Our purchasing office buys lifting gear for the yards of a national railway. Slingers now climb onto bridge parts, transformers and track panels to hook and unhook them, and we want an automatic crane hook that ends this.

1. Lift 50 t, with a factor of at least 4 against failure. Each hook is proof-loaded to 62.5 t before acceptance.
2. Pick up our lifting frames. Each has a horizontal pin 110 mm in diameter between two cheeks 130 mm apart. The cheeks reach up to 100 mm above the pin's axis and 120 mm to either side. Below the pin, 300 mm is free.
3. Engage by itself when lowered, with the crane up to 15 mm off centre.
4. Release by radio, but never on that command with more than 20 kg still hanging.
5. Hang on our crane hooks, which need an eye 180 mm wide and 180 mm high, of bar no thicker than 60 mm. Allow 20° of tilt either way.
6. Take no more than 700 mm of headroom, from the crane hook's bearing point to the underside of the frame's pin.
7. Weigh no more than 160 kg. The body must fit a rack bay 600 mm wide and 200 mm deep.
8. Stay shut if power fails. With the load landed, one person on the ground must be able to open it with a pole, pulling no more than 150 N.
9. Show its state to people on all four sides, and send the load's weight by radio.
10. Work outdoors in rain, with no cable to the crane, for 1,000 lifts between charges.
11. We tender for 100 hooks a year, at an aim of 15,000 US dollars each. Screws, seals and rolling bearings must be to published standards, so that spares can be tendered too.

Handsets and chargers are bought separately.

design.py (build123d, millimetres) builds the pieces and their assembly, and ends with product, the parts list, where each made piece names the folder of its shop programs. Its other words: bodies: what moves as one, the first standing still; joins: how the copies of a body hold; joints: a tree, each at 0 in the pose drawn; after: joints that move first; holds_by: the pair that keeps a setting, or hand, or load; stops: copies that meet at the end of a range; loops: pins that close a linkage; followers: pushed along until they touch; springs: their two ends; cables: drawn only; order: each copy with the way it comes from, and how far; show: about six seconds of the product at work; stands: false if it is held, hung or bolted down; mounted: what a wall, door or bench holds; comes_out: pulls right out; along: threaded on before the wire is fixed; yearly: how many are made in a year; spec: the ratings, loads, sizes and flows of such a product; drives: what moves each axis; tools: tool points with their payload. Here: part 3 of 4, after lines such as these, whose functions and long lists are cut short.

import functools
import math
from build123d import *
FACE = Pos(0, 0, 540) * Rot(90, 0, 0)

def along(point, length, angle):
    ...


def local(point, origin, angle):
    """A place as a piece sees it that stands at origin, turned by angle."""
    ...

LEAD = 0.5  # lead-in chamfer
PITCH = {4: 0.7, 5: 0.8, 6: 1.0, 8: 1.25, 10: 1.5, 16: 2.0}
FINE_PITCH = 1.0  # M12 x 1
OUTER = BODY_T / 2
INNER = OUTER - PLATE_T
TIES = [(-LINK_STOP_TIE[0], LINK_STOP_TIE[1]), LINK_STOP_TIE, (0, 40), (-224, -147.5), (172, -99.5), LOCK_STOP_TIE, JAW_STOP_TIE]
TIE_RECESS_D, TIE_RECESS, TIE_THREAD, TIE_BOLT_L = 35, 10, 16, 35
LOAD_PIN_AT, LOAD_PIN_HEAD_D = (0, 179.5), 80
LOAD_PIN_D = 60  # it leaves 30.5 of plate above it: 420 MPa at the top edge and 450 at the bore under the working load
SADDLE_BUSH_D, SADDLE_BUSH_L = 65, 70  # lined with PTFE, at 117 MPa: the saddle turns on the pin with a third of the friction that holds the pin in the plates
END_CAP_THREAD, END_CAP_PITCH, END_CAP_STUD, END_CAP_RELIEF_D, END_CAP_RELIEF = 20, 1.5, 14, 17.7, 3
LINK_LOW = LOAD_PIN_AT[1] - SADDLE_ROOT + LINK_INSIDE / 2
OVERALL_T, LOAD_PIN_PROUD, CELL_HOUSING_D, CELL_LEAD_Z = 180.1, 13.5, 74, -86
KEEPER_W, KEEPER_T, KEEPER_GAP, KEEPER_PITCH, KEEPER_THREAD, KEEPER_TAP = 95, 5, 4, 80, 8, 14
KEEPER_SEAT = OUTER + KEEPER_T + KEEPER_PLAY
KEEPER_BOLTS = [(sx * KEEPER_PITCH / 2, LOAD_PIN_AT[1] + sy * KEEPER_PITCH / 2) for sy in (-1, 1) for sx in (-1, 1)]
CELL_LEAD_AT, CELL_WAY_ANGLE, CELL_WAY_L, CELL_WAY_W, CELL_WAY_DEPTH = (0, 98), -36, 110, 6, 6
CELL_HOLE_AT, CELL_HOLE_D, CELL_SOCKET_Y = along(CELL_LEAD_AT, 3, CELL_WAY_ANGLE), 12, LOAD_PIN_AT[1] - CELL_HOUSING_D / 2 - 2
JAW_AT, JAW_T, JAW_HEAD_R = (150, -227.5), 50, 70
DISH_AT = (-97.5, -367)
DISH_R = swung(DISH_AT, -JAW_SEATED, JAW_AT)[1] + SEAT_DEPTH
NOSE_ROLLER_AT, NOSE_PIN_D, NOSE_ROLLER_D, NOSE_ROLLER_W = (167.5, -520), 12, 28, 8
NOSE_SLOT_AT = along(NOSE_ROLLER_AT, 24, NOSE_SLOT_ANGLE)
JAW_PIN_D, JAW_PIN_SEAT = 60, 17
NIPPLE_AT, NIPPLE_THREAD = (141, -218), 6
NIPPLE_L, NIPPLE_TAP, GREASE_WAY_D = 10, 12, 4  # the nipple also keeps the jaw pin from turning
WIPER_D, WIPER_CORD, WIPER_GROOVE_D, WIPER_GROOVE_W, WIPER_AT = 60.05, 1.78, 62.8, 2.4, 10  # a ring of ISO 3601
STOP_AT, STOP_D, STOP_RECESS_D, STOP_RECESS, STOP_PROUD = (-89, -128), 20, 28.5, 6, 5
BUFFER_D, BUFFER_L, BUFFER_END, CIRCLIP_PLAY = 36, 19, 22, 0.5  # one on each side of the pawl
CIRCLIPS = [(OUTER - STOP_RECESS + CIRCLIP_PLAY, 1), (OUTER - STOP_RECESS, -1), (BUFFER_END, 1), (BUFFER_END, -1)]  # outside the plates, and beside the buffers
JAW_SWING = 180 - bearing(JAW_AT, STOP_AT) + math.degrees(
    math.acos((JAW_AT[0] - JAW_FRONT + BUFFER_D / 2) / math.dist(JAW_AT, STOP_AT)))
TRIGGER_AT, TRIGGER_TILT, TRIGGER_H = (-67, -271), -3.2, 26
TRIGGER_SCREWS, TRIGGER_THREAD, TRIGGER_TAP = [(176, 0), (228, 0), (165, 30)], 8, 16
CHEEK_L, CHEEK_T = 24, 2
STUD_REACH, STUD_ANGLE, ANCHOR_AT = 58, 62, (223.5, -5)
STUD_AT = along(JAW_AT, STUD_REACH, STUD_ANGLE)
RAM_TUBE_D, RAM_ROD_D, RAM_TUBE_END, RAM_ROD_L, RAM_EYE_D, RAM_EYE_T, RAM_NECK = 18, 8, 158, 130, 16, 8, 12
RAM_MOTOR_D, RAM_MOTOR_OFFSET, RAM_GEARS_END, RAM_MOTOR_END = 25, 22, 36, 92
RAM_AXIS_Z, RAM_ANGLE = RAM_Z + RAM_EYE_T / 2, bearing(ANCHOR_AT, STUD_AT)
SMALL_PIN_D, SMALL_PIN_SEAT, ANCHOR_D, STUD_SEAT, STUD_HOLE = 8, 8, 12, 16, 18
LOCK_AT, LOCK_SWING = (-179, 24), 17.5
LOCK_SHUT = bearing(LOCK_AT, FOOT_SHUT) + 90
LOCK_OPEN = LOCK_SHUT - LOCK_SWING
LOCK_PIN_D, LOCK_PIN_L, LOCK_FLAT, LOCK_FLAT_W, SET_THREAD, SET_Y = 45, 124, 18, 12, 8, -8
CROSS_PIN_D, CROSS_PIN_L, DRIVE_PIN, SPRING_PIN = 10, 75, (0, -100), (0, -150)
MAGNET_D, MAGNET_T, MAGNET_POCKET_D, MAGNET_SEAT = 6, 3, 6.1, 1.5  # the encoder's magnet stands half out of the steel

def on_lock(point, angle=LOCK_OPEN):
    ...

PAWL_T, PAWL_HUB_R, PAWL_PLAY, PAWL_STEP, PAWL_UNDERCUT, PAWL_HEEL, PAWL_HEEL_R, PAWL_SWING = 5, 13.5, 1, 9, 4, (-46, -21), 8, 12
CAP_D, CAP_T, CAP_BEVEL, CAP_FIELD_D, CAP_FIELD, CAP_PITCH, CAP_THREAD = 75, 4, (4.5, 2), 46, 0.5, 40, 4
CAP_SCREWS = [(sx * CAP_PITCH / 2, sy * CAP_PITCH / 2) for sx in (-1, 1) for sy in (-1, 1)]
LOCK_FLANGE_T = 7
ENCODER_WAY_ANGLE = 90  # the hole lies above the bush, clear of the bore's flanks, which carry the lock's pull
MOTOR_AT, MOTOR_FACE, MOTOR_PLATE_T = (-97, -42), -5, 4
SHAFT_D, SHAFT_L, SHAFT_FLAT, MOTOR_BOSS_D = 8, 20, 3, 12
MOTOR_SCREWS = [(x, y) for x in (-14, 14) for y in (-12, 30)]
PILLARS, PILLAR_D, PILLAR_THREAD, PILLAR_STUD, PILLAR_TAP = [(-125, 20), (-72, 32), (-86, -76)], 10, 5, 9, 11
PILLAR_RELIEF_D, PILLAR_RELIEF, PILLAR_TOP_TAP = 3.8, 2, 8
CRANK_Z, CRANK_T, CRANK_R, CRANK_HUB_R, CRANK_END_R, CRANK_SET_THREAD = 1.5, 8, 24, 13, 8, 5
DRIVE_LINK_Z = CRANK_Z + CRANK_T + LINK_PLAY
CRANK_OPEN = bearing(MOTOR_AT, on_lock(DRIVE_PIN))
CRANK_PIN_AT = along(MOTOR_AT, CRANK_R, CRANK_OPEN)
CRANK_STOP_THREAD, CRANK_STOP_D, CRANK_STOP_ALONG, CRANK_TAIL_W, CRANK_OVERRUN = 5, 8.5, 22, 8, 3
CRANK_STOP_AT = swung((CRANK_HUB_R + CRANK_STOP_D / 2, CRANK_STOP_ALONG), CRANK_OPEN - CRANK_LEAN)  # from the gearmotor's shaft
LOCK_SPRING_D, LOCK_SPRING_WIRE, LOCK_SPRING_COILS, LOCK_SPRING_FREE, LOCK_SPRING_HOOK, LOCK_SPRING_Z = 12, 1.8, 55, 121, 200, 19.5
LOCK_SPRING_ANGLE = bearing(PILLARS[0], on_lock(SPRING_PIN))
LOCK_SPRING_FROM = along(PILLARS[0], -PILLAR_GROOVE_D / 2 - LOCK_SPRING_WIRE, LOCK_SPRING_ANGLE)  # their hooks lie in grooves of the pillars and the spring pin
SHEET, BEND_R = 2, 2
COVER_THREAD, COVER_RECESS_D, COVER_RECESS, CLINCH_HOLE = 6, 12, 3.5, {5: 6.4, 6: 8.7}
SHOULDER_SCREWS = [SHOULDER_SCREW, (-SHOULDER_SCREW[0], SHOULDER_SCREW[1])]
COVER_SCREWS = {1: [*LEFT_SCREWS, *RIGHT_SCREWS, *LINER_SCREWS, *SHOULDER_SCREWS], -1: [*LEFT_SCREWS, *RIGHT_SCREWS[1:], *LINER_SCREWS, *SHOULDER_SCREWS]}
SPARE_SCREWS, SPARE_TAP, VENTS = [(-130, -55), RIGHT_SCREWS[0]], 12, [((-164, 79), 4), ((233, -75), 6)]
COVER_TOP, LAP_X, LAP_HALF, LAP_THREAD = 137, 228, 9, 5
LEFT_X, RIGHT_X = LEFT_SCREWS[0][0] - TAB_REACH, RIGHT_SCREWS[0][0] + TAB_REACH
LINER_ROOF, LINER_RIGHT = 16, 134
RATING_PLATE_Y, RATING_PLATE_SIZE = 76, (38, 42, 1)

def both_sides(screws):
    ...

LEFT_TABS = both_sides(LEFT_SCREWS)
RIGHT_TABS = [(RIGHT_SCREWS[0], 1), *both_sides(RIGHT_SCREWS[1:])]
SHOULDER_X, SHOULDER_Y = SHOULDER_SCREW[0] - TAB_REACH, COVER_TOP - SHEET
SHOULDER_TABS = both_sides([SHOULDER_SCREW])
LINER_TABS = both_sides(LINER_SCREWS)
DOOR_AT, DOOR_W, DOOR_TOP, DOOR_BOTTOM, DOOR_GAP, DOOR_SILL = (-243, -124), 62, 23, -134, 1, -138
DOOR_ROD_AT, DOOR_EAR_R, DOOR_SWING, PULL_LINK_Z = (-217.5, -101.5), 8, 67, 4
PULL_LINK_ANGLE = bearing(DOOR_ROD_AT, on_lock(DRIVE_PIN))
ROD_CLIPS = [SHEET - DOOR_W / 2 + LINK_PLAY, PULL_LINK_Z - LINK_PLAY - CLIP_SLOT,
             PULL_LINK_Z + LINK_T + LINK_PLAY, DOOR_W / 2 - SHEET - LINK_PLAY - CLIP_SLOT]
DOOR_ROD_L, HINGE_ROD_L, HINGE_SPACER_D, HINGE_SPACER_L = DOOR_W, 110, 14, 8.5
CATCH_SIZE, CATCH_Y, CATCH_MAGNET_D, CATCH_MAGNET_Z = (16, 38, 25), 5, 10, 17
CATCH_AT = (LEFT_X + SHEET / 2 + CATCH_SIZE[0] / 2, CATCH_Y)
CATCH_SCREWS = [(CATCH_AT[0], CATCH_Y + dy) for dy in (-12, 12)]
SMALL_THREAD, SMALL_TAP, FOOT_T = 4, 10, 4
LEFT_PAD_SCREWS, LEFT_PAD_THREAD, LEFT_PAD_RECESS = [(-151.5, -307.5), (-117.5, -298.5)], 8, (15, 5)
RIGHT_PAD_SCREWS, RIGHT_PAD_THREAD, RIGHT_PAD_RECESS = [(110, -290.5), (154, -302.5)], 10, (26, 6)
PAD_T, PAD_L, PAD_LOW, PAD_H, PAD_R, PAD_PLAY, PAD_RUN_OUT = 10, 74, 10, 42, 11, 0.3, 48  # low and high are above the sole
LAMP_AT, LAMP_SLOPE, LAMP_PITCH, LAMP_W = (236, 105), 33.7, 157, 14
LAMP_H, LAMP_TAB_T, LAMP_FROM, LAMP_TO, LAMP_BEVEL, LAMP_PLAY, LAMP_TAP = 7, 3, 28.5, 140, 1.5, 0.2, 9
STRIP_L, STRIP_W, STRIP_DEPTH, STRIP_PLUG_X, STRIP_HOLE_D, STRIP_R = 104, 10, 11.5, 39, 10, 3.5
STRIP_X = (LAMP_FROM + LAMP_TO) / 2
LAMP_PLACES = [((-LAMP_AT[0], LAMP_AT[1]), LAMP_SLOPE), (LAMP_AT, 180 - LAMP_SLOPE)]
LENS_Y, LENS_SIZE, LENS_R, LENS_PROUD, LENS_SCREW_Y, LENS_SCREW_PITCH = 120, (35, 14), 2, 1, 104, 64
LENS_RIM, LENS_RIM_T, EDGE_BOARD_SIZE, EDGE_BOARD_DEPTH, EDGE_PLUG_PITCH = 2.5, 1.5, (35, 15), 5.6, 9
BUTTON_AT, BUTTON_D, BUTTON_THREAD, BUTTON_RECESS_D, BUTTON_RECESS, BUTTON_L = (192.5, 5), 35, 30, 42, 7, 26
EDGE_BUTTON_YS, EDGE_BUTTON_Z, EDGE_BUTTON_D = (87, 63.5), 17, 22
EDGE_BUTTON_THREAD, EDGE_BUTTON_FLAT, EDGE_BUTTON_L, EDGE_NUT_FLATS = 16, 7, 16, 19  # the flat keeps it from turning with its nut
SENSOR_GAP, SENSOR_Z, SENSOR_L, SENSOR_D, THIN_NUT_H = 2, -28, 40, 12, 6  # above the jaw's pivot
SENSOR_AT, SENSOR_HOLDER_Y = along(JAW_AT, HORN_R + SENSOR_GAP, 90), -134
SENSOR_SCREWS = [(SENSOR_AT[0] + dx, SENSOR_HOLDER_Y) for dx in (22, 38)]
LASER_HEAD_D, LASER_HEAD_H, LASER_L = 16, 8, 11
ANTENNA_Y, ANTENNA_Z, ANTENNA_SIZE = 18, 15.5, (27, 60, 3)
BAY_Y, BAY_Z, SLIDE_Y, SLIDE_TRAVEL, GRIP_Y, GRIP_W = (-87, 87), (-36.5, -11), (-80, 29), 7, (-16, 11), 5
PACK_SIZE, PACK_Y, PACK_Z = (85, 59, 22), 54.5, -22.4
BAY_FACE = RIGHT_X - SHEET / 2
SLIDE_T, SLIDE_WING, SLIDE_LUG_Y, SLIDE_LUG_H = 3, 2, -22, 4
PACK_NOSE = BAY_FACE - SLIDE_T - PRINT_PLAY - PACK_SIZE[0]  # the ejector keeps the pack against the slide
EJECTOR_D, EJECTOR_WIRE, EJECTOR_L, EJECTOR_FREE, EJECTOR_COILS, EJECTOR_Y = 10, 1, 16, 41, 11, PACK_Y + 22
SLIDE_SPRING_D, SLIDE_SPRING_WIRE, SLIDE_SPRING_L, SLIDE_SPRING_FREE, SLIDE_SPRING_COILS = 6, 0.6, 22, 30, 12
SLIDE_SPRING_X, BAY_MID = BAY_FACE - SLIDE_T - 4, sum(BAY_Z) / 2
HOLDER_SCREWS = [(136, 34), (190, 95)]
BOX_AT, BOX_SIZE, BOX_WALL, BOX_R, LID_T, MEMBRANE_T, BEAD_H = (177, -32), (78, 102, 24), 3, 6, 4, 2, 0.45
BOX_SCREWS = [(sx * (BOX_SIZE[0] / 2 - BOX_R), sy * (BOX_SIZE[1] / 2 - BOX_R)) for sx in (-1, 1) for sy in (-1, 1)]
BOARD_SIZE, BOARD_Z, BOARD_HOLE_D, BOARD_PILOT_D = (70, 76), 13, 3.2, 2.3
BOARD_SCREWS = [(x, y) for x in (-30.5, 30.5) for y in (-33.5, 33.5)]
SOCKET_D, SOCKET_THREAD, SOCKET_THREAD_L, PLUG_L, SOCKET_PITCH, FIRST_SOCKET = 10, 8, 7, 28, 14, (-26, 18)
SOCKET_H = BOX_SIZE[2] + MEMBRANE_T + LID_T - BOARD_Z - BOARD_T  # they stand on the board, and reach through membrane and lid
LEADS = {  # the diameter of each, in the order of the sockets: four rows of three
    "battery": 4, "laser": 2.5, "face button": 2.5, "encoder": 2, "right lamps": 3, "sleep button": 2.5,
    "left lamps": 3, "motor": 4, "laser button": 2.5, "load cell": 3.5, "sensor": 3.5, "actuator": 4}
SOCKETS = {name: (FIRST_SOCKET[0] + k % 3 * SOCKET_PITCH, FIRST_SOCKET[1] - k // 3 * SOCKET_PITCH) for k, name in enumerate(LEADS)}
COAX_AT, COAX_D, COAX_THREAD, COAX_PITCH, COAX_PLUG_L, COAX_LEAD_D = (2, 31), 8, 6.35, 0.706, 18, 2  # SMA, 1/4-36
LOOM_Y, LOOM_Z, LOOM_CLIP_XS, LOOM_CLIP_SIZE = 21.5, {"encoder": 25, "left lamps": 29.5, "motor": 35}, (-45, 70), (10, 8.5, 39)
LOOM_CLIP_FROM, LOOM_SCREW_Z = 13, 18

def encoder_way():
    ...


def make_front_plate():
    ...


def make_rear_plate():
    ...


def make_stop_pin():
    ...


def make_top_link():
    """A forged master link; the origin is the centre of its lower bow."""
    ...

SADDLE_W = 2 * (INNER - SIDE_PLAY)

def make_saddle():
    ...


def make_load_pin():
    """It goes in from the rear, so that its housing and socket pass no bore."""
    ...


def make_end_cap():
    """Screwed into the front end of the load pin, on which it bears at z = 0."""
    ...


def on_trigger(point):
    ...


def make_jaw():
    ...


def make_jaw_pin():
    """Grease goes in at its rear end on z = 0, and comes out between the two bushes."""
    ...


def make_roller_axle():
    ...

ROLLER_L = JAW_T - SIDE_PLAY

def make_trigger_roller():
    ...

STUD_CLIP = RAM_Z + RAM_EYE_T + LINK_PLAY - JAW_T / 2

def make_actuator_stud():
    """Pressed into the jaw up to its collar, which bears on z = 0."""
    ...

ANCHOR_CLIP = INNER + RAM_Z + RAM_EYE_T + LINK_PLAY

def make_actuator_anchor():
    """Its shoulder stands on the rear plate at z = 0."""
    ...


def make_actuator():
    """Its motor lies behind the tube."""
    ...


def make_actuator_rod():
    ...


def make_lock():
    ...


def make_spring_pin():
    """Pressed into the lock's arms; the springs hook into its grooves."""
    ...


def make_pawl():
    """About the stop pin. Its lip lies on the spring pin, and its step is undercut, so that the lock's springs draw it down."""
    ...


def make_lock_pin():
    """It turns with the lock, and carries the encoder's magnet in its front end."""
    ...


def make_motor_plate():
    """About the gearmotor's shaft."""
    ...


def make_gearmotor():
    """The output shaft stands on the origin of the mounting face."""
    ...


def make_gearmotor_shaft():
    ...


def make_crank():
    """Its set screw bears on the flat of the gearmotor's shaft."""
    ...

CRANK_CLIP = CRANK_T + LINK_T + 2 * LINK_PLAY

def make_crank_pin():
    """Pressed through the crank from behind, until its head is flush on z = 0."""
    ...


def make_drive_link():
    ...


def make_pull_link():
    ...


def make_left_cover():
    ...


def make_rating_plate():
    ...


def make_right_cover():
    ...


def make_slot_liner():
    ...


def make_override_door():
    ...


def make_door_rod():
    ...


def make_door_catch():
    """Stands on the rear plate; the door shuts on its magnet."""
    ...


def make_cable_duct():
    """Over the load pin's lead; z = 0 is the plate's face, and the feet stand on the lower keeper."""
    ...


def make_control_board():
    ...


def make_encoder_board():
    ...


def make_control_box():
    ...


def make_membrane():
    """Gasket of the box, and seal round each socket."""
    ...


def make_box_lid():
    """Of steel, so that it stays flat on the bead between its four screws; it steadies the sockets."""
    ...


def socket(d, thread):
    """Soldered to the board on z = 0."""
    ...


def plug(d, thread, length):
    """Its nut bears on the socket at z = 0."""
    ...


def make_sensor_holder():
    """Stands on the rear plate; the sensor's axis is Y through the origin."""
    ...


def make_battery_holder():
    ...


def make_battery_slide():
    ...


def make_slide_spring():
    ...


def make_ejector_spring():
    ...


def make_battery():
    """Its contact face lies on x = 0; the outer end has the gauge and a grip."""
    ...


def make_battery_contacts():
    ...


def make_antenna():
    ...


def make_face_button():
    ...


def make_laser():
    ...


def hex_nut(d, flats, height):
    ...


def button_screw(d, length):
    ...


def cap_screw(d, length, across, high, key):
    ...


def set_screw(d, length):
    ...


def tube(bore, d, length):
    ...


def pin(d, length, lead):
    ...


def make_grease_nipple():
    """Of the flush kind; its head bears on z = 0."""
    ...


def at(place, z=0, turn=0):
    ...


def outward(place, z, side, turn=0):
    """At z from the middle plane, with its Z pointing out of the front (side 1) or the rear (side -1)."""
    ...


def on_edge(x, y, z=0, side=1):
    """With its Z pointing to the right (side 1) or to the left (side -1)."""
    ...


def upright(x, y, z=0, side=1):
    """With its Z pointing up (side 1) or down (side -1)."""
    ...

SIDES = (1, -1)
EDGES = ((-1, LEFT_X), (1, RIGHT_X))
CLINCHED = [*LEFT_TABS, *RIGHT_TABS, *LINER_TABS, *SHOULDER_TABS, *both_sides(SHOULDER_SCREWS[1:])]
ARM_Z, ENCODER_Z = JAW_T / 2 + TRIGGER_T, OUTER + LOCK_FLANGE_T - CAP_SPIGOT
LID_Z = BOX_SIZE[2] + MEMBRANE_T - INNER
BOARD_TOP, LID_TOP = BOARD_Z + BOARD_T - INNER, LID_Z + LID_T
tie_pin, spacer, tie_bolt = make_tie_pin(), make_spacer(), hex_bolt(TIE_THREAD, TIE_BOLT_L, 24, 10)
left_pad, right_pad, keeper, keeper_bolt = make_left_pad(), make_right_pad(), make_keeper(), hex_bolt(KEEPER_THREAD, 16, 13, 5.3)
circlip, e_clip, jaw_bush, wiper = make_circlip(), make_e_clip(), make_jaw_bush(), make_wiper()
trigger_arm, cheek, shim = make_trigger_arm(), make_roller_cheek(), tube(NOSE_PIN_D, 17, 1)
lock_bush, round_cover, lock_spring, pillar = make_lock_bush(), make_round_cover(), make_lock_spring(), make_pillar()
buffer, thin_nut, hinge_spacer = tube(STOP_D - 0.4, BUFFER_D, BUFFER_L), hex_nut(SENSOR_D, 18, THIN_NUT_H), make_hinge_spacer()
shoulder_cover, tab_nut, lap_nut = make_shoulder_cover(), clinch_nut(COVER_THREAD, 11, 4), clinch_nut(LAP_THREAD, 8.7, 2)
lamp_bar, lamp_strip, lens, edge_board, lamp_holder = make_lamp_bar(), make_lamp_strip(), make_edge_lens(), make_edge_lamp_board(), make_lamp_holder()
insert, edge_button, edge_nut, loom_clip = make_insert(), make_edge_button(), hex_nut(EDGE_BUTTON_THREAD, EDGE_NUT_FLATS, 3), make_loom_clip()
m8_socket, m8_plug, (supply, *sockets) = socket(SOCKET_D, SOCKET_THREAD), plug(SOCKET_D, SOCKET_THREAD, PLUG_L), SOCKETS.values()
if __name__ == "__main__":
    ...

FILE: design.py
    foot_screw, box_screw, tapping_screw = cap_screw(4, 12, 7, 4, 3), cap_screw(4, 35, 7, 4, 3), cap_screw(2.9, 9.5, 5.5, 2.4, 2)
    crank = at(MOTOR_AT, 0, CRANK_OPEN)
    lamps = [outward((0, 0), OUTER, side) * Pos(place) * Rot(0, 0, angle) for side in SIDES for place, angle in LAMP_PLACES]
    edge_lamps = [on_edge(x - side * SHEET / 2, LENS_Y, 0, side) for side, x in EDGES]
    lens_screws = [Pos(side * LENS_SCREW_PITCH / 2, LENS_SCREW_Y - LENS_Y) for side in SIDES]

    assembly = Compound(children=[
        # Suspension
        at((0, LINK_LOW)) * make_top_link(),  # Top link-1
        at(LOAD_PIN_AT, -SADDLE_W / 2) * make_saddle(),  # Saddle-1
        at(LOAD_PIN_AT, -SADDLE_BUSH_L / 2) * tube(LOAD_PIN_D, SADDLE_BUSH_D, SADDLE_BUSH_L),  # Saddle bush-1
        at(LOAD_PIN_AT) * make_load_pin(),  # Load pin-1
        at(LOAD_PIN_AT, KEEPER_SEAT) * make_end_cap(),  # End cap-1
        *[outward(LOAD_PIN_AT, OUTER, side, turn) * keeper for side in SIDES for turn in (0, 180)],  # Keeper
        *[outward(bolt, OUTER + KEEPER_T + SHEET * (side < 0 and k < 2), side) * keeper_bolt for side in SIDES for k, bolt in enumerate(KEEPER_BOLTS)],  # Keeper bolt
        outward((0, 0), OUTER, -1) * make_cable_duct(),  # Cable duct-1
        # Body
        outward((0, 0), INNER, 1) * make_front_plate(),  # Front plate-1
        outward((0, 0), INNER, -1) * make_rear_plate(),  # Rear plate-1
        *[at(tie, TIE_RECESS - OUTER) * tie_pin for tie in TIES],  # Tie pin
        *[at(tie, -INNER) * spacer for tie in TIES],  # Spacer
        *[at(tie, OUTER - TIE_RECESS) * tie_bolt for tie in TIES],  # Tie bolt
        *[outward((0, 0), -z, -1) * left_pad for z in (INNER + PAD_T, -INNER)],  # Left pad
        *[at((0, 0), z) * right_pad for z in (INNER, -INNER - PAD_T)],  # Right pad
        *[outward(screw, OUTER - LEFT_PAD_RECESS[1], side) * button_screw(LEFT_PAD_THREAD, 16) for side in SIDES for screw in LEFT_PAD_SCREWS],  # Left pad screw
        *[outward(screw, OUTER - RIGHT_PAD_RECESS[1], side) * button_screw(RIGHT_PAD_THREAD, 16) for side in SIDES for screw in RIGHT_PAD_SCREWS],  # Right pad screw
        at(STOP_AT) * make_stop_pin(),  # Stop pin-1
        *[outward(STOP_AT, z, side) * circlip for z, side in CIRCLIPS],  # Circlip
        *[outward(STOP_AT, BUFFER_END - BUFFER_L, side) * buffer for side in SIDES],  # Buffer
        at(STOP_AT, -PAWL_T / 2) * make_pawl(),  # Pawl-1
        *[outward(screw, OUTER - COVER_RECESS, -1) * button_screw(COVER_THREAD, 10) for screw in SPARE_SCREWS],  # Spare screw
        # Jaw and trigger
        at(JAW_AT) * make_jaw(),  # Jaw-1
        at(JAW_AT, -INNER - JAW_PIN_SEAT) * make_jaw_pin(),  # Jaw pin-1
        outward(NIPPLE_AT, OUTER - COVER_RECESS, -1) * make_grease_nipple(),  # Grease nipple-1
        *[outward(JAW_AT, JAW_T / 2, side) * jaw_bush for side in SIDES],  # Jaw bush
        *[outward(JAW_AT, JAW_T / 2 + WIPER_AT, side) * wiper for side in SIDES],  # Wiper
        at(NOSE_ROLLER_AT, -JAW_T / 2) * pin(NOSE_PIN_D, JAW_T, 1.2),  # Nose pin-1
        at(NOSE_ROLLER_AT, -NOSE_ROLLER_W / 2) * tube(NOSE_PIN_D, 17.1, NOSE_ROLLER_W),  # Nose roller inner ring-1
        at(NOSE_ROLLER_AT, -NOSE_ROLLER_W / 2) * tube(17.2, NOSE_ROLLER_D, NOSE_ROLLER_W),  # Nose roller outer ring-1
        *[outward(NOSE_ROLLER_AT, NOSE_ROLLER_W / 2, side) * shim for side in SIDES],  # Shim
        *[at(TRIGGER_AT, z, TRIGGER_TILT) * trigger_arm for z in (JAW_T / 2, -ARM_Z)],  # Trigger arm
        *[outward(TRIGGER_AT, ARM_Z, side, TRIGGER_TILT) * cheek for side in SIDES],  # Roller cheek
        *[outward(on_trigger(screw), ARM_Z, side) * button_screw(TRIGGER_THREAD, 20) for side in SIDES for screw in TRIGGER_SCREWS],  # Trigger screw
        *[outward(TRIGGER_AT, ARM_Z + CHEEK_T, side) * button_screw(TRIGGER_THREAD, 20) for side in SIDES],  # Trigger screw
        at(TRIGGER_AT, -JAW_T / 2) * make_roller_axle(),  # Roller axle-1
        at(TRIGGER_AT, -ROLLER_L / 2) * make_trigger_roller(),  # Trigger roller-1
        at(STUD_AT, JAW_T / 2) * make_actuator_stud(),  # Actuator stud-1
        at(ANCHOR_AT, -INNER) * make_actuator_anchor(),  # Actuator anchor-1
        at(ANCHOR_AT, RAM_AXIS_Z, RAM_ANGLE) * make_actuator(),  # Actuator-1
        at(STUD_AT, RAM_AXIS_Z, RAM_ANGLE + 180) * make_actuator_rod(),  # Actuator rod-1
        at(STUD_AT, JAW_T / 2 + STUD_CLIP + 0.05) * e_clip,  # E-clip-1
        at(ANCHOR_AT, ANCHOR_CLIP - INNER + 0.05) * e_clip,  # E-clip-2
        # Lock
        at(LOCK_AT, 0, LOCK_OPEN) * make_lock(),  # Lock-1
        at(LOCK_AT, -LOCK_PIN_L / 2, LOCK_OPEN) * make_lock_pin(),  # Lock pin-1
        at(LOCK_AT, 0, LOCK_OPEN) * Pos(-LOCK_FLAT - 20, SET_Y) * Rot(0, -90, 0) * set_screw(SET_THREAD, 20),  # Lock set screw-1
        at(LOCK_AT, LOCK_PIN_L / 2 - MAGNET_SEAT) * pin(MAGNET_D, MAGNET_T, 0.2),  # Encoder magnet-1
        at(on_lock(DRIVE_PIN), -CROSS_PIN_L / 2) * pin(CROSS_PIN_D, CROSS_PIN_L, 1),  # Cross pin-1
        at(on_lock(SPRING_PIN)) * make_spring_pin(),  # Spring pin-1
        *[outward(LOCK_AT, OUTER, side) * Rot(0, 0, ENCODER_WAY_ANGLE) * lock_bush for side in SIDES],  # Lock bush
        *[outward(LOCK_AT, OUTER + LOCK_FLANGE_T, side) * round_cover for side in SIDES],  # Round cover
        *[outward(LOCK_AT, OUTER + LOCK_FLANGE_T + CAP_T, side) * Pos(screw) * button_screw(4, 10) for side in SIDES for screw in CAP_SCREWS],  # Round cover screw
        at(LOCK_AT, ENCODER_Z, ENCODER_WAY_ANGLE) * Rot(180, 0, 0) * make_encoder_board(),  # Encoder board-1
        *[at(LOCK_SPRING_FROM, side * LOCK_SPRING_Z, LOCK_SPRING_ANGLE) * Rot(0, 90, 0) * Rot(0, 0, 90) * lock_spring for side in SIDES],  # Lock spring
        # Drive
        *[at(place, -INNER) * pillar for place in PILLARS],  # Pillar
        at(MOTOR_AT, MOTOR_FACE) * make_motor_plate(),  # Motor plate-1
        at(PILLARS[0], MOTOR_FACE + MOTOR_PLATE_T) * pillar,  # Pillar-4
        *[at(place, MOTOR_FACE + MOTOR_PLATE_T) * button_screw(5, 10) for place in PILLARS[1:]],  # Pillar screw
        at(MOTOR_AT, MOTOR_FACE) * make_gearmotor(),  # Gearmotor-1
        crank * Pos(0, 0, MOTOR_FACE) * make_gearmotor_shaft(),  # Gearmotor shaft-1
        *[at(MOTOR_AT, MOTOR_FACE + MOTOR_PLATE_T) * Pos(screw) * button_screw(4, 10) for screw in MOTOR_SCREWS],  # Motor screw
        at(MOTOR_AT, MOTOR_FACE + MOTOR_PLATE_T) * Pos(CRANK_STOP_AT) * cap_screw(CRANK_STOP_THREAD, 8, CRANK_STOP_D, 5, 4),  # Stop screw-1
        crank * Pos(0, 0, CRANK_Z) * make_crank(),  # Crank-1
        crank * Pos(-SHAFT_FLAT - 8, 0, CRANK_Z + CRANK_T / 2) * Rot(0, -90, 0) * set_screw(CRANK_SET_THREAD, 8),  # Hub set screw-1
        at(CRANK_PIN_AT, CRANK_Z) * make_crank_pin(),  # Crank pin-1
        at(CRANK_PIN_AT, CRANK_Z + CRANK_CLIP + 0.05, -90) * e_clip,  # E-clip-3
        at(CRANK_PIN_AT, DRIVE_LINK_Z, CRANK_OPEN) * make_drive_link(),  # Drive link-1
        # Override
        FACE * make_override_door(),  # Override door-1
        at(DOOR_AT, -OUTER) * pin(SMALL_PIN_D, HINGE_ROD_L, 0.8),  # Hinge rod-1
        *[outward(DOOR_AT, INNER - HINGE_SPACER_L, side) * hinge_spacer for side in SIDES],  # Hinge spacer
        at(DOOR_ROD_AT, -DOOR_ROD_L / 2) * make_door_rod(),  # Door rod-1
        *[at(DOOR_ROD_AT, z + 0.05, -90) * e_clip for z in ROD_CLIPS],  # E-clip
        at(DOOR_ROD_AT, PULL_LINK_Z, PULL_LINK_ANGLE) * make_pull_link(),  # Pull link-1
        at(CATCH_AT, -INNER) * make_door_catch(),  # Door catch-1
        on_edge(LEFT_X + SHEET / 2, CATCH_Y, CATCH_MAGNET_Z - INNER) * pin(CATCH_MAGNET_D, MAGNET_T, 0.2),  # Door magnet-1
        *[at(screw, FOOT_T - INNER) * foot_screw for screw in CATCH_SCREWS + HOLDER_SCREWS + SENSOR_SCREWS],  # Foot screw
        # Covers
        FACE * make_left_cover(),  # Left cover-1
        on_edge(LEFT_X - SHEET / 2, RATING_PLATE_Y, 0, -1) * make_rating_plate(),  # Rating plate-1
        FACE * make_right_cover(),  # Right cover-1
        FACE * make_slot_liner(),  # Slot liner-1
        *[outward((0, 0), 0, side) * shoulder_cover for side in SIDES],  # Shoulder cover
        *[outward(screw, SHEET - INNER, -side) * tab_nut for screw, side in CLINCHED],  # Tab nut
        *[outward(screw, OUTER - COVER_RECESS, side) * button_screw(COVER_THREAD, 25) for side in SIDES for screw in COVER_SCREWS[side]],  # Cover screw
        *[upright(side * LAP_X, SHOULDER_Y - SHEET / 2, 0, -1) * lap_nut for side in SIDES],  # Lap nut
        *[upright(side * LAP_X, COVER_TOP + SHEET / 2) * button_screw(LAP_THREAD, 8) for side in SIDES],  # Lap screw
        # Lamps
        *[lamp * Pos(0, 0, -LAMP_H) * lamp_bar for lamp in lamps],  # Lamp bar
        *[lamp * Pos(STRIP_X, 0, -STRIP_DEPTH) * lamp_strip for lamp in lamps],  # Lamp strip
        *[lamp * Pos(x, 0, LAMP_TAB_T - LAMP_H) * button_screw(4, 10) for lamp in lamps for x in (0, LAMP_PITCH)],  # Lamp screw
        *[lamp * lens for lamp in edge_lamps],  # Edge lens
        *[lamp * lamp_holder for lamp in edge_lamps],  # Lamp holder
        *[lamp * Pos(0, 0, -EDGE_BOARD_DEPTH) * edge_board for lamp in edge_lamps],  # Edge lamp board
        *[lamp * screw * insert for lamp in edge_lamps for screw in lens_screws],  # Insert
        *[lamp * screw * Pos(0, 0, SHEET) * button_screw(4, 8) for lamp in edge_lamps for screw in lens_screws],  # Holder screw
        on_edge(RIGHT_X + SHEET / 2, ANTENNA_Y, ANTENNA_Z) * make_antenna(),  # Antenna-1
        # Battery
        FACE * make_battery_holder(),  # Battery holder-1
        on_edge(PACK_NOSE - EJECTOR_L, EJECTOR_Y, PACK_Z) * make_ejector_spring(),  # Ejector spring-1
        at((PACK_NOSE, PACK_Y), PACK_Z) * make_battery_contacts(),  # Battery contacts-1
        at((PACK_NOSE, PACK_Y), PACK_Z) * make_battery(),  # Battery-1
        FACE * make_battery_slide(),  # Battery slide-1
        upright(SLIDE_SPRING_X, SLIDE_LUG_Y - SLIDE_SPRING_L, BAY_MID) * make_slide_spring(),  # Slide spring-1
        # Control
        at(BOX_AT, -INNER) * make_control_box(),  # Control box-1
        at(BOX_AT, BOARD_Z - INNER) * make_control_board(),  # Control board-1
        *[at(BOX_AT, BOARD_TOP) * Pos(screw) * tapping_screw for screw in BOARD_SCREWS],  # Board screw
        at(BOX_AT, LID_Z - MEMBRANE_T) * make_membrane(),  # Membrane-1
        at(BOX_AT, LID_Z) * make_box_lid(),  # Box lid-1
        *[at(BOX_AT, LID_TOP) * Pos(screw) * box_screw for screw in BOX_SCREWS],  # Box screw
        *[at(BOX_AT, BOARD_TOP) * Pos(place) * m8_socket for place in sockets],  # Socket
        *[at(BOX_AT, LID_TOP) * Pos(place) * m8_plug for place in sockets],  # Plug
        upright(0, CELL_SOCKET_Y, CELL_LEAD_Z, -1) * m8_plug,  # Plug-12
        at(BOX_AT, BOARD_TOP) * Pos(supply) * m8_socket,  # Supply socket-1
        at(BOX_AT, LID_TOP) * Pos(supply) * m8_plug,  # Supply plug-1
        at(BOX_AT, BOARD_TOP) * Pos(COAX_AT) * socket(COAX_D, COAX_THREAD),  # Antenna socket-1
        at(BOX_AT, LID_TOP) * Pos(COAX_AT) * plug(COAX_D + 1, COAX_THREAD, COAX_PLUG_L),  # Antenna plug-1
        *[at((x, LINER_ROOF + SHEET / 2)) * loom_clip for x in LOOM_CLIP_XS],  # Loom clip
        *[upright(x, LINER_ROOF - SHEET / 2, LOOM_SCREW_Z, -1) * tapping_screw for x in LOOM_CLIP_XS],  # Clip screw
        at(BUTTON_AT, OUTER - BUTTON_RECESS) * make_face_button(),  # Face button-1
        at(BUTTON_AT, INNER - 5) * hex_nut(BUTTON_THREAD, 36, 5),  # Face button nut-1
        *[on_edge(RIGHT_X + SHEET / 2, y, EDGE_BUTTON_Z) * edge_button for y in EDGE_BUTTON_YS],  # Edge button
        *[on_edge(BAY_FACE, y, EDGE_BUTTON_Z, -1) * edge_nut for y in EDGE_BUTTON_YS],  # Edge button nut
        at((SENSOR_AT[0], SENSOR_HOLDER_Y), SENSOR_Z) * make_sensor_holder(),  # Sensor holder-1
        upright(*SENSOR_AT, SENSOR_Z) * pin(SENSOR_D, SENSOR_L, LEAD),  # Jaw sensor-1
        *[upright(SENSOR_AT[0], SENSOR_HOLDER_Y + side * FOOT_T / 2, SENSOR_Z, side) * thin_nut for side in SIDES],  # Thin nut
        upright(0, LINER_ROOF + SHEET / 2) * make_laser(),  # Laser-1
        upright(0, LINER_ROOF - SHEET / 2, 0, -1) * thin_nut,  # Thin nut-3
    ])

# ================================================================ product

def spot(place, z=0):
    return [round(v, 3) for v in at(place, z).position]


def way(x, y, z=0):
    """A direction of the plates' frame, in the product's."""
    return [round(v, 4) for v in Vector(x, -z, y).normalized()]


FRONT, REAR, LEFT, RIGHT, ABOVE, BELOW = way(0, 0, 1), way(0, 0, -1), way(-1, 0), way(1, 0), way(0, 1), way(0, -1)


def copies(name, first, last=None):
    """Copies 1 to first, or first to last."""
    return [f"{name}-{k}" for k in (range(1, first + 1) if last is None else range(first, last + 1))]


def put(side, travel, *names):
    return {"put": list(names), "from": side, "travel": travel}


def group(name, first, *steps):
    return {"group": name, "steps": [{"put": first if isinstance(first, list) else [first]}, *steps]}


def named(steps):
    return [name for step in steps for name in (named(step["steps"]) if "group" in step else step["put"]) if name[0] != "@"]


def tab_nuts(tabs):
    return [f"Tab nut-{CLINCHED.index(tab) + 1}" for tab in tabs]


def clinching(tabs):
    return [put(side, 6, *tab_nuts([tab for tab in tabs if tab[1] == k])) for k, side in ((1, REAR), (-1, FRONT))]


def cable(d, *corners, to="body"):
    """Straight runs, and bends of 3.3 diameters' radius; to is the body on which it ends."""
    # Beyond their plugs and the loom's clips, cables are tied to adhesive mounts on the plates, which are left out
    points = [Vector(corner) for corner in corners]
    runs = [(b - a).normalized() for a, b in zip(points, points[1:])]
    through = [("body", points[0], runs[0])]
    for corner, before, after in zip(points[1:], runs, runs[1:]):
        tangent = 3.3 * d * math.tan(math.radians(before.get_angle(after)) / 2)
        through += [("body", corner - before * tangent, before), ("body", corner + after * tangent, after)]
    return {"d": d, "finish": "black rubber", "through": [[body, spot((p.X, p.Y), p.Z), way(*run)] for body, p, run in [*through, (to, points[-1], runs[-1])]]}


def on_box(place):
    return BOX_AT[0] + place[0], BOX_AT[1] + place[1]


def lead(name, z, *corners, **end):
    """From its plug on the control box up to z, and on by the corners."""
    place = on_box(SOCKETS[name])
    return cable(LEADS[name], (*place, LID_TOP + PLUG_L), (*place, z), *corners, **end)


def crossing(name, x, *corners):
    """A lead that leaves the box at x, and goes over the slot to the left leg."""
    z = LOOM_Z[name]
    return lead(name, z, (x, on_box(SOCKETS[name])[1] + 20, z), (x, LOOM_Y, z), (-62, LOOM_Y, z), *corners)


def in_cell_way(distance, z):
    return (*along(CELL_LEAD_AT, distance, CELL_WAY_ANGLE), z)


def in_encoder_way(distance, z):
    return (*along(encoder_way()[0], distance, 0), z)


def beside_actuator(distance):
    """On the left of its gear housing."""
    return (*along(along(ANCHOR_AT, (RAM_NECK + RAM_GEARS_END) / 2, RAM_ANGLE), distance, RAM_ANGLE - 90), RAM_AXIS_Z - RAM_MOTOR_OFFSET)


def lamp_lead(side, x, face):
    plug, board = along((side * LAMP_AT[0], LAMP_AT[1]), STRIP_PLUG_X, 90 + side * (90 - LAMP_SLOPE)), x - side * (SHEET / 2 + EDGE_BOARD_DEPTH)
    return cable(2.5, (board, LENS_Y, face * EDGE_PLUG_PITCH), (side * 224, LENS_Y, face * EDGE_PLUG_PITCH), (*plug, face * 16), (*plug, face * (OUTER - STRIP_DEPTH)))


def made(material, finish, **more):
    return {"material": material, "finish": finish, **more}


def bought(name, finish=None, **more):
    return {"bought": name, **({"finish": finish} if finish else {}), **more}


def thread(male, d, pitch, start, end):
    return {"male": male, "d": d, "pitch": pitch, "from": list(start), "to": list(end)}


def stem(d, length):
    return [thread(True, d, FINE_PITCH, (0, 0, 0), (0, 0, -length))]


def nut(d, height):
    return [thread(False, d, FINE_PITCH, (0, 0, 0), (0, 0, height))]


def socket_thread(d=SOCKET_THREAD, pitch=FINE_PITCH):
    return [thread(True, d, pitch, (0, 0, SOCKET_H), (0, 0, SOCKET_H + SOCKET_THREAD_L))]


def plug_thread(d=SOCKET_THREAD, pitch=FINE_PITCH):
    return [thread(False, d, pitch, (0, 0, 0), (0, 0, SOCKET_THREAD_L + 1))]


BLUE, BRIGHT, PRINTED, LIT = "#24529c paint", "stainless steel", "dark grey plastic", "#72f87a plastic"
PLATE_GRADE, PLATE_STEEL = "S960QL", "alloy steel 42CrMo4"
BRONZE = "phosphor bronze"  # CuSn8, drawn hard: the lock's bushes bear 160 MPa, turn only unloaded, and are greased from under the round covers
PIN_STEEL, STAINLESS, TURNED_STAINLESS = "alloy steel 42CrMo4", "stainless steel 304", "stainless steel 303"
GEARMOTOR = "DC gear motor 12 V 15 W, worm 200:1, 15 rpm, 3 N m rated, 5 N m peak, sealed IP67"
ACTUATOR = "ball screw linear actuator 12 V 24 W, stroke 80, 20 mm/s, 500 N rated, 800 N peak, back-drivable, with potentiometer, IP66"  # it works between 177 and 253

PIECES = {
    "Front plate": made(PLATE_STEEL, BLUE), "Rear plate": made(PLATE_STEEL, BLUE),
    "Jaw": made(PIN_STEEL, "#1b4080 paint"),  # hardened and tempered to 38 HRC
    "Lock": made(PIN_STEEL, "zinc steel"),  # hardened and tempered to 40 HRC: it yields at 1100 MPa
    **{name: made(PIN_STEEL, "zinc steel") for name in ("Tie pin", "Spacer", "Saddle", "Actuator stud", "Actuator anchor", "Door rod", "Spring pin")},
    "Jaw pin": made(PIN_STEEL, "nickel"), "Lock pin": made(PIN_STEEL, "nickel"),
    "Jaw bush": made(BRONZE, "bronze"), "Lock bush": made(BRONZE, BLUE), "Roller axle": made(BRONZE, "bronze"),
    "Trigger arm": made("structural steel S355", "black paint"), "Round cover": made("aluminium 6061-T6", "#77808c paint"),
    **{name: made(STAINLESS, BRIGHT) for name in ("Keeper", "Cable duct", "Left pad", "Right pad", "Roller cheek", "Motor plate", "Crank", "Pawl", "Box lid", "Rating plate")},
    **{name: made("structural steel S355", "zinc steel") for name in ("Drive link", "Pull link")},
    **{name: made(TURNED_STAINLESS, BRIGHT) for name in ("Stop pin", "Trigger roller", "Crank pin")},
    "End cap": made(TURNED_STAINLESS, BRIGHT, threads=[thread(True, END_CAP_THREAD, END_CAP_PITCH, (0, 0, -END_CAP_RELIEF), (0, 0, -END_CAP_STUD))]),
    "Pillar": made(TURNED_STAINLESS, BRIGHT, threads=[thread(True, PILLAR_THREAD, PITCH[PILLAR_THREAD], (0, 0, -PILLAR_RELIEF), (0, 0, -PILLAR_STUD))]),
    **{name: made("structural steel S355", BLUE) for name in ("Left cover", "Right cover", "Shoulder cover", "Slot liner", "Override door")},
    "Lamp bar": made("PC", LIT), "Edge lens": made("PC", LIT), "Membrane": made("rubber EPDM", "black rubber"), "Battery slide": made("PA12", BLUE),
    **{name: made("PA12", PRINTED) for name in ("Battery holder", "Control box", "Lamp holder", "Door catch", "Loom clip", "Hinge spacer", "Sensor holder")},
    **{name: made("FR4", "green plastic") for name in ("Control board", "Lamp strip", "Edge lamp board", "Encoder board")},
    "Lock spring": made("spring steel", "zinc steel"), "Slide spring": made(STAINLESS, BRIGHT), "Ejector spring": made(STAINLESS, BRIGHT),
}
for name, piece in PIECES.items():
    piece["folder"] = name.lower().replace(" ", "_")
PIECES |= {
    "Top link": bought("forged master link, grade 100, 55 x 200 x 327, WLL 60 t", "#e6c832 paint", material=PIN_STEEL, grams=19700),
    "Load pin": bought("load pin 60, 17-4 PH, 50 t, 1 mV/V, IP66, with M8 socket", BRIGHT, material="stainless steel 420", grams=3900, threads=[
        thread(False, END_CAP_THREAD, END_CAP_PITCH, (0, 0, KEEPER_SEAT), (0, 0, KEEPER_SEAT - END_CAP_STUD - 2 * END_CAP_PITCH)),
        thread(True, SOCKET_THREAD, FINE_PITCH, *[(0, CELL_SOCKET_Y - LOAD_PIN_AT[1] - y, CELL_LEAD_Z) for y in (0, SOCKET_THREAD_L)])]),
    "Saddle bush": bought("wrapped bush ISO 3547 60 x 65 x 70, bronze-backed, PTFE-lined", "bronze", material=BRONZE, grams=290),
    "Grease nipple": bought("flush grease nipple DIN 3405 M6", BRIGHT, material=TURNED_STAINLESS, grams=4,
                            threads=[thread(True, NIPPLE_THREAD, PITCH[NIPPLE_THREAD], (0, 0, 0), (0, 0, -NIPPLE_L))]),
    "Gearmotor": bought(GEARMOTOR, "zinc steel", grams=360, threads=[thread(False, 4, PITCH[4], (*screw, 0), (*screw, -9)) for screw in MOTOR_SCREWS]),
    "Gearmotor shaft": bought(GEARMOTOR, "steel", grams=15),
    "Actuator": bought(ACTUATOR, "black paint", grams=420), "Actuator rod": bought(ACTUATOR, BRIGHT, grams=55),
    "Battery": bought("lithium-ion battery pack 10.8 V 3.4 Ah, 3 x 18650, with protection, thermistor and gauge, sealed IP67", "black plastic", grams=170),
    "Battery contacts": bought("battery connector with face seal, keyed, potted, 7 A, IP67 when mated", "black plastic", grams=4),
    "Face button": bought("piezo button M30, IP68, normally open", BRIGHT, grams=60, threads=stem(BUTTON_THREAD, BUTTON_L)),
    "Face button nut": bought("panel nut M30x1", BRIGHT, grams=15, threads=nut(BUTTON_THREAD, 5)),
    "Edge button": bought("piezo button M16 with 22 head, IP68, normally open", BRIGHT, grams=18, threads=stem(EDGE_BUTTON_THREAD, EDGE_BUTTON_L)),
    "Edge button nut": bought("panel nut M16x1", BRIGHT, grams=3, threads=nut(EDGE_BUTTON_THREAD, 3)),
    "Jaw sensor": bought("inductive proximity sensor M12x1, flush, 4 mm range, NPN, 6 to 36 V, IP67", "chrome", grams=25,
                         threads=[thread(True, SENSOR_D, FINE_PITCH, (0, 0, 0), (0, 0, SENSOR_L))]),
    "Laser": bought("laser pointer module M12x1, 650 nm 1 mW, 3.3 V, potted IP67", "brass", grams=12, threads=stem(SENSOR_D, LASER_L)),
    "Antenna": bought("adhesive on-metal antenna 868 MHz, 60 x 27 x 3, IP67, with coaxial lead", "#24529c plastic", grams=10),
    "Socket": bought("board socket M8, B-coded, 5 poles, 3 A, IP67", "nickel", grams=5, threads=socket_thread()),
    "Plug": bought("moulded plug M8, B-coded, 5 poles, 3 A, IP67", "black plastic", grams=6, threads=plug_thread()),
    "Supply socket": bought("board socket M8, A-coded, 4 poles, 4 A, IP67", "nickel", grams=5, threads=socket_thread()),
    "Supply plug": bought("moulded plug M8, A-coded, 4 poles, 4 A, IP67", "black plastic", grams=6, threads=plug_thread()),
    "Antenna socket": bought("board socket SMA, long neck, IP67", "brass", grams=5, threads=socket_thread(COAX_THREAD, COAX_PITCH)),
    "Antenna plug": bought("crimp plug SMA, IP67", "brass", grams=3, threads=plug_thread(COAX_THREAD, COAX_PITCH)),
    "Buffer": bought("polyurethane buffer sleeve 20 x 36 x 19", "#c9702a plastic", material="TPU", grams=16),
    "Circlip": bought("circlip DIN 471 20 x 1.2", BRIGHT, material="stainless spring steel 301", grams=1.4, flexible=True),
    "Shim": bought("shim ring 12 x 17 x 1", BRIGHT, material=STAINLESS, grams=1),
    # The nose roller is the sealed kind, 6001-2RS
    "Nose roller inner ring": bought("BEARING 6001"), "Nose roller outer ring": bought("BEARING 6001"), "Wiper": bought("ORING 60.05x1.78", material="rubber NBR"),
    "Encoder magnet": bought("MAGNET 6x3"), "Door magnet": bought("MAGNET 10x3"),  # the encoder's is magnetised across its diameter
    "Nose pin": bought("ISO2338 12x50", BRIGHT), "Cross pin": bought("ISO2338 10x75"), "Hinge rod": bought("ISO2338 8x110"), "E-clip": bought("DIN6799 6"),
    "Tie bolt": bought("ISO4017 M16x35", "zinc steel"), "Keeper bolt": bought("ISO4017 M8x16", BRIGHT), "Right pad screw": bought("ISO7380 M10x16", "blackened steel"),
    **{name: bought(f"ISO7380 {size}", BRIGHT) for name, size in (
        ("Left pad screw", "M8x16"), ("Trigger screw", "M8x20"), ("Cover screw", "M6x25"), ("Spare screw", "M6x10"), ("Pillar screw", "M5x10"), ("Lap screw", "M5x8"),
        ("Round cover screw", "M4x10"), ("Motor screw", "M4x10"), ("Lamp screw", "M4x10"), ("Holder screw", "M4x8"))},
    "Foot screw": bought("ISO4762 M4x12"), "Box screw": bought("ISO4762 M4x35"), "Board screw": bought("TAPPING 2.9x9.5"), "Clip screw": bought("TAPPING 2.9x9.5"),
    "Lock set screw": bought("ISO4026 M8x20"), "Hub set screw": bought("ISO4026 M5x8"), "Stop screw": bought("ISO4762 M5x8", BRIGHT),
    "Thin nut": bought("ISO4035 M12x1"), "Tab nut": bought("CLINCH M6"), "Lap nut": bought("CLINCH M5"), "Insert": bought("INSERT M4x6"),
}

NOSE_WAY = way(*local(NOSE_SLOT_AT, NOSE_ROLLER_AT, 0))
JAW_GROUP = group(
    "jaw", "Jaw-1",
    group("front jaw bush", "Jaw bush-1", {"put": ["Wiper-1"], "in_place": "opened"}), put(FRONT, 30, "@front jaw bush"),
    group("rear jaw bush", "Jaw bush-2", {"put": ["Wiper-2"], "in_place": "opened"}), put(REAR, 30, "@rear jaw bush"),
    put(NOSE_WAY, 40, "Nose roller inner ring-1", "Nose roller outer ring-1"), put(NOSE_WAY, 40, *copies("Shim", 2)), put(FRONT, 55, "Nose pin-1"),
    put(FRONT, 20, "Actuator stud-1"), put(REAR, 20, "Trigger arm-2"), put(REAR, 25, *copies("Trigger screw", 4, 6)),
    put(FRONT, 20, "Roller axle-1"), put(REAR, 10, "Roller cheek-2"), put(REAR, 25, "Trigger screw-8"), put(FRONT, 55, "Trigger roller-1"),
    put(FRONT, 20, "Trigger arm-1"), put(FRONT, 10, "Roller cheek-1"), put(FRONT, 25, *copies("Trigger screw", 3), "Trigger screw-7"))
LOCK_GROUP = group(
    "lock", "Lock-1", put(FRONT, 105, "Lock pin-1"), put(way(*along((0, 0), -1, LOCK_OPEN)), 25, "Lock set screw-1"), put(FRONT, 10, "Encoder magnet-1"),
    put(way(*along((0, 0), 1, CRANK_OPEN + 180)), 80, "Drive link-1"), put(LEFT, 90, "Pull link-1"), put(FRONT, 80, "Cross pin-1", "Spring pin-1"), put(way(2, 1), 100, "Pawl-1"))
DRIVE_GROUP = group(
    "drive", ["Gearmotor-1", "Gearmotor shaft-1"], put(FRONT, 25, "Motor plate-1"), put(FRONT, 12, *copies("Motor screw", 4), "Stop screw-1"),
    group("crank", "Crank-1", put(REAR, 20, "Crank pin-1")), put(FRONT, 20, "@crank"), put(way(*along((0, 0), -1, CRANK_OPEN)), 12, "Hub set screw-1"))
BOARD_SOCKETS = [*copies("Socket", len(SOCKETS) - 1), "Supply socket-1", "Antenna socket-1"]
BOX_PLUGS = [*copies("Plug", len(SOCKETS) - 1), "Supply plug-1", "Antenna plug-1"]


def edge_lamp(k, side, inside):
    holder = group(f"edge lamp {k}", f"Lamp holder-{k}", put(side, 8, *copies("Insert", 2 * k - 1, 2 * k)), put(side, 8, f"Edge lamp board-{k}"), put(side, 8, f"Edge lens-{k}"))
    return [holder, put(inside, 30, f"@edge lamp {k}"), put(side, 10, *copies("Holder screw", 2 * k - 1, 2 * k))]


def shoulder(k, tabs):
    return [group(f"shoulder {k}", f"Shoulder cover-{k}", *clinching(tabs), put(BELOW, 5, f"Lap nut-{k}")), put(FRONT, 100, f"@shoulder {k}")]


ORDER = [
    # The hook is built up on its rear plate. Tie bolts are tightened to 150 N m; machine screws are set with thread locker, those of the lamps with a dry patch
    {"put": ["Rear plate-1"]}, put(REAR, 110, *copies("Tie pin", 7)), put(REAR, 30, "Lock bush-2"), put(FRONT, 90, *copies("Spacer", 7)),
    put(FRONT, 15, "Left pad-2", "Right pad-2"), put(REAR, 25, *copies("Left pad screw", 3, 4), *copies("Right pad screw", 3, 4)),
    group("stop", "Stop pin-1", put(REAR, 65, "Buffer-2"), put(REAR, 45, "Circlip-4")),
    put(FRONT, 30, "@stop"), put(REAR, 10, "Circlip-2"), put(REAR, 15, *copies("Spare screw", 2)), *shoulder(1, SHOULDER_TABS), *shoulder(2, both_sides(SHOULDER_SCREWS[1:])),
    put(FRONT, 12, *copies("Pillar", 3)), DRIVE_GROUP, put(FRONT, 80, "@drive"), put(FRONT, 12, "Pillar-4", *copies("Pillar screw", 2)),
    group("door catch", "Door catch-1", put(LEFT, 5, "Door magnet-1")), put(FRONT, 30, "@door catch"),
    group("battery holder", "Battery holder-1", put(RIGHT, 110, "Battery contacts-1", "Ejector spring-1"),
          put(RIGHT, 15, "Slide spring-1"), put(RIGHT, 15, "Battery slide-1")),
    put(RIGHT, 40, "@battery holder"),
    group("sensor", "Sensor holder-1", put(ABOVE, 30, "Jaw sensor-1"), put(ABOVE, 25, "Thin nut-1"), put(BELOW, 25, "Thin nut-2")),
    put(FRONT, 40, "@sensor"), put(FRONT, 40, *copies("Foot screw", 6)),
    # The box is shut and tested before any lead is plugged in
    put(FRONT, 40, "Control box-1"), group("board", "Control board-1", put(FRONT, 5, *BOARD_SOCKETS)), put(FRONT, 30, "@board"), put(FRONT, 25, *copies("Board screw", 4)),
    put(FRONT, 20, "Membrane-1"), put(FRONT, 20, "Box lid-1"), put(FRONT, 40, *copies("Box screw", 4)),
    put(FRONT, 25, "Jaw pin-1", "Actuator anchor-1"), put(REAR, 15, "Grease nipple-1"), JAW_GROUP, put(FRONT, 110, "@jaw"),
    put(FRONT, 60, "Actuator-1", "Actuator rod-1"), put(LEFT, 12, "E-clip-1", "E-clip-2"),
    # The lock is lowered with its links and the pawl lying in its window, so that their eyes go over crank pin and stop pin
    LOCK_GROUP, put(FRONT, 130, "@lock"), put(ABOVE, 10, "E-clip-3"), put(FRONT, 65, "Buffer-1"), put(FRONT, 45, "Circlip-3"),
    # Each spring is hooked on the spring pin, and stretched over its pillar with a puller
    *[{**put(way(*along((0, 0), 1, LOCK_SPRING_ANGLE + 17)), 380, name), "turn": {"at": spot(PILLARS[0]), "axis": FRONT, "angle": 17}} for name in copies("Lock spring", 2)],
    # Covers, each with what it carries
    group("liner", "Slot liner-1", *clinching(LINER_TABS), put(ABOVE, 15, "Laser-1", *copies("Loom clip", 2)), put(BELOW, 15, "Thin nut-3", *copies("Clip screw", 2))),
    {**put(FRONT, 100, "@liner"), "turn": {"at": spot((0, LINER_ROOF)), "axis": REAR, "angle": 2.5}},
    group("left cover", "Left cover-1", *clinching(LEFT_TABS), *edge_lamp(1, LEFT, RIGHT), put(LEFT, 5, "Rating plate-1")), put(LEFT, 60, "@left cover"),
    group("right cover", "Right cover-1", *clinching(RIGHT_TABS), put(RIGHT, 20, *copies("Edge button", 2), "Antenna-1"), put(LEFT, 20, *copies("Edge button nut", 2)),
          *edge_lamp(2, RIGHT, LEFT)),
    put(RIGHT, 60, "@right cover"), put(ABOVE, 10, *copies("Lap screw", 2)), put(REAR, 30, *copies("Cover screw", 11, 19)),
    put(FRONT, 85, "Hinge spacer-2"), put(LEFT, 45, "Override door-1"), put(FRONT, 15, "Hinge spacer-1"), put(REAR, 115, "Hinge rod-1"), put(FRONT, 100, "Door rod-1"),
    put(ABOVE, 10, *copies("E-clip", 4, 7)),
    group("suspension", "Top link-1", group("saddle", "Saddle-1", put(FRONT, 80, "Saddle bush-1")), {"put": ["@saddle"], "path": [[0, 0, 30], [0, -80, 0]]}),
    put(FRONT, 100, "@suspension"), put(FRONT, 30, *BOX_PLUGS),
    # The front plate closes the body. The leads of its button and of the encoder have loops that let it hang 150 above its place
    group("front plate", "Front plate-1", put(FRONT, 30, "Lock bush-1", "Face button-1"), put(REAR, 15, "Face button nut-1", "Left pad-1", "Right pad-1"),
          put(FRONT, 25, *copies("Left pad screw", 2), *copies("Right pad screw", 2))),
    put(FRONT, 50, "@front plate"), put(FRONT, 50, *copies("Tie bolt", 7), *copies("Cover screw", 10)), put(FRONT, 10, "Circlip-1"),
    put(REAR, 185, "Load pin-1"), put(FRONT, 20, "End cap-1"), put(ABOVE, 50, "Keeper-1", "Keeper-3"), put(BELOW, 50, "Keeper-2", "Keeper-4"),
    put(BELOW, 10, f"Plug-{len(SOCKETS)}"), put(REAR, 45, "Cable duct-1"),
    put(FRONT, 20, *copies("Keeper bolt", 4)), put(REAR, 45, *copies("Keeper bolt", 5, 8)),
    group("encoder", "Round cover-1", put(REAR, 5, "Encoder board-1")), put(FRONT, 10, "@encoder"), put(REAR, 10, "Round cover-2"),
    *[put(side, 15, *copies(name, count * k + 1, count * (k + 1))) for k, side in enumerate((FRONT, REAR))
      for name, count in (("Round cover screw", 4), ("Lamp strip", 2), ("Lamp bar", 2), ("Lamp screw", 4))],
    {**put(RIGHT, 110, "Battery-1"), "aside": {"Battery slide-1": [0, 0, -SLIDE_TRAVEL]}},
]

BODIES = {
    "top link": ["Top link-1", "Saddle-1", "Saddle bush-1"],
    "jaw": [name for name in named([JAW_GROUP]) if name not in ("Trigger roller-1", "Nose roller outer ring-1")] + ["E-clip-1"],
    "trigger roller": ["Trigger roller-1"], "nose roller": ["Nose roller outer ring-1"],
    "actuator": ["Actuator-1"], "actuator rod": ["Actuator rod-1"], "pawl": ["Pawl-1"],
    "lock": [name for name in named([LOCK_GROUP]) if name not in ("Drive link-1", "Pull link-1", "Pawl-1")],
    "crank": ["Crank-1", "Crank pin-1", "Gearmotor shaft-1", "Hub set screw-1", "E-clip-3"], "drive link": ["Drive link-1"],
    "override door": ["Override door-1", "Door rod-1", *copies("E-clip", 4, 7)], "pull link": ["Pull link-1"],
    "battery slide": ["Battery slide-1"], "battery": ["Battery-1"],
}
# The body is taken as still, and the link rocks on it; on the crane the link stands still, and the body rocks under it
BODIES = {"body": [name for name in named(ORDER) if not any(name in members for members in BODIES.values())], **BODIES}

JAW_SHUT, DOOR_SHUT = {"jaw": JAW_SWING}, {"override door": 0}
SEAT = along(DISH_AT, DISH_R, 0)
WORKING_LOAD_KG = 50000
WORKING_LOAD = 9.81 * WORKING_LOAD_KG
LOCK_PULL = WORKING_LOAD * JAW_AT[0] / local(JAW_AT, LOCK_AT, LOCK_SHUT)[0]
JAW_PIN_LOAD = along((0, -WORKING_LOAD), LOCK_PULL, LOCK_SHUT + 90)
TAB_HOLDERS = [("Left cover-1", LEFT_TABS), ("Right cover-1", RIGHT_TABS), ("Slot liner-1", LINER_TABS),
               ("Shoulder cover-1", SHOULDER_TABS), ("Shoulder cover-2", both_sides(SHOULDER_SCREWS[1:]))]


def hinge(name, on, moves, place, z=0, axis=FRONT, **more):
    return {"name": name, "type": "hinge", "on": on, "moves": moves, "at": spot(place, z), "axis": axis, **more}


product = {
    "name": "Automatic crane hook, 50 t",
    "yearly": 100,
    "pieces": PIECES,
    "bodies": BODIES,
    "joins": [
        ["Top link-1", "Saddle-1", "linked"],  # the link lies loose in the saddle's groove, and takes it along by friction
        *[[pin, "Rear plate-1", "press"] for pin in copies("Tie pin", 7)],
        ["Lock bush-1", "Front plate-1", "press"], ["Lock bush-2", "Rear plate-1", "press"], ["Saddle bush-1", "Saddle-1", "press"],
        *[[buffer, "Stop pin-1", "press"] for buffer in copies("Buffer", 2)], *[[name, "Control board-1", "solder"] for name in BOARD_SOCKETS],
        # The dowels are m6 in H7, a light drive fit, and are set with retaining compound
        *[[name, "Jaw-1", "press"] for name in ("Jaw bush-1", "Jaw bush-2", "Nose pin-1", "Actuator stud-1")], ["Nose roller inner ring-1", "Nose pin-1", "press"],
        *[[pin, "Lock-1", "press"] for pin in ("Cross pin-1", "Spring pin-1")], ["Crank pin-1", "Crank-1", "press"], ["Hinge rod-1", "Rear plate-1", "press"],
        *[[name, cover, "press"] for cover, tabs in TAB_HOLDERS for name in tab_nuts(tabs)], *[[f"Lap nut-{k}", f"Shoulder cover-{k}", "press"] for k in (1, 2)],
        *[[f"Insert-{k}", f"Lamp holder-{(k + 1) // 2}", "press"] for k in range(1, 5)],
        *[[clip, "Stop pin-1", "snap"] for clip in copies("Circlip", 4)],
        ["Encoder magnet-1", "Lock pin-1", "glue"], ["Door magnet-1", "Door catch-1", "glue"], ["Battery contacts-1", "Battery holder-1", "glue"],
        # Rain can enter the body, so every electric unit is sealed. Lenses, lamp bars and lamp boards are bedded all round in neutral-cure silicone, which shuts the lamps' rooms;
        # the boards are lacquered, and their plugs greased. Antenna, rating plate and encoder board sit on adhesive pads.
        # The same silicone shuts the encoder's room, under its round cover and in the hole of its lead
        ["Edge lens-1", "Left cover-1", "glue"], ["Edge lens-2", "Right cover-1", "glue"],
        *[[f"{name}-{k}", f"Lamp holder-{k}", "glue"] for name in ("Edge lens", "Edge lamp board") for k in (1, 2)],
        *[[f"{name}-{k}", "Front plate-1" if k < 3 else "Rear plate-1", "glue"] for name in ("Lamp bar", "Lamp strip") for k in range(1, 5)],
        ["Encoder board-1", "Round cover-1", "glue"], ["Antenna-1", "Right cover-1", "glue"], ["Rating plate-1", "Left cover-1", "glue"],
    ],
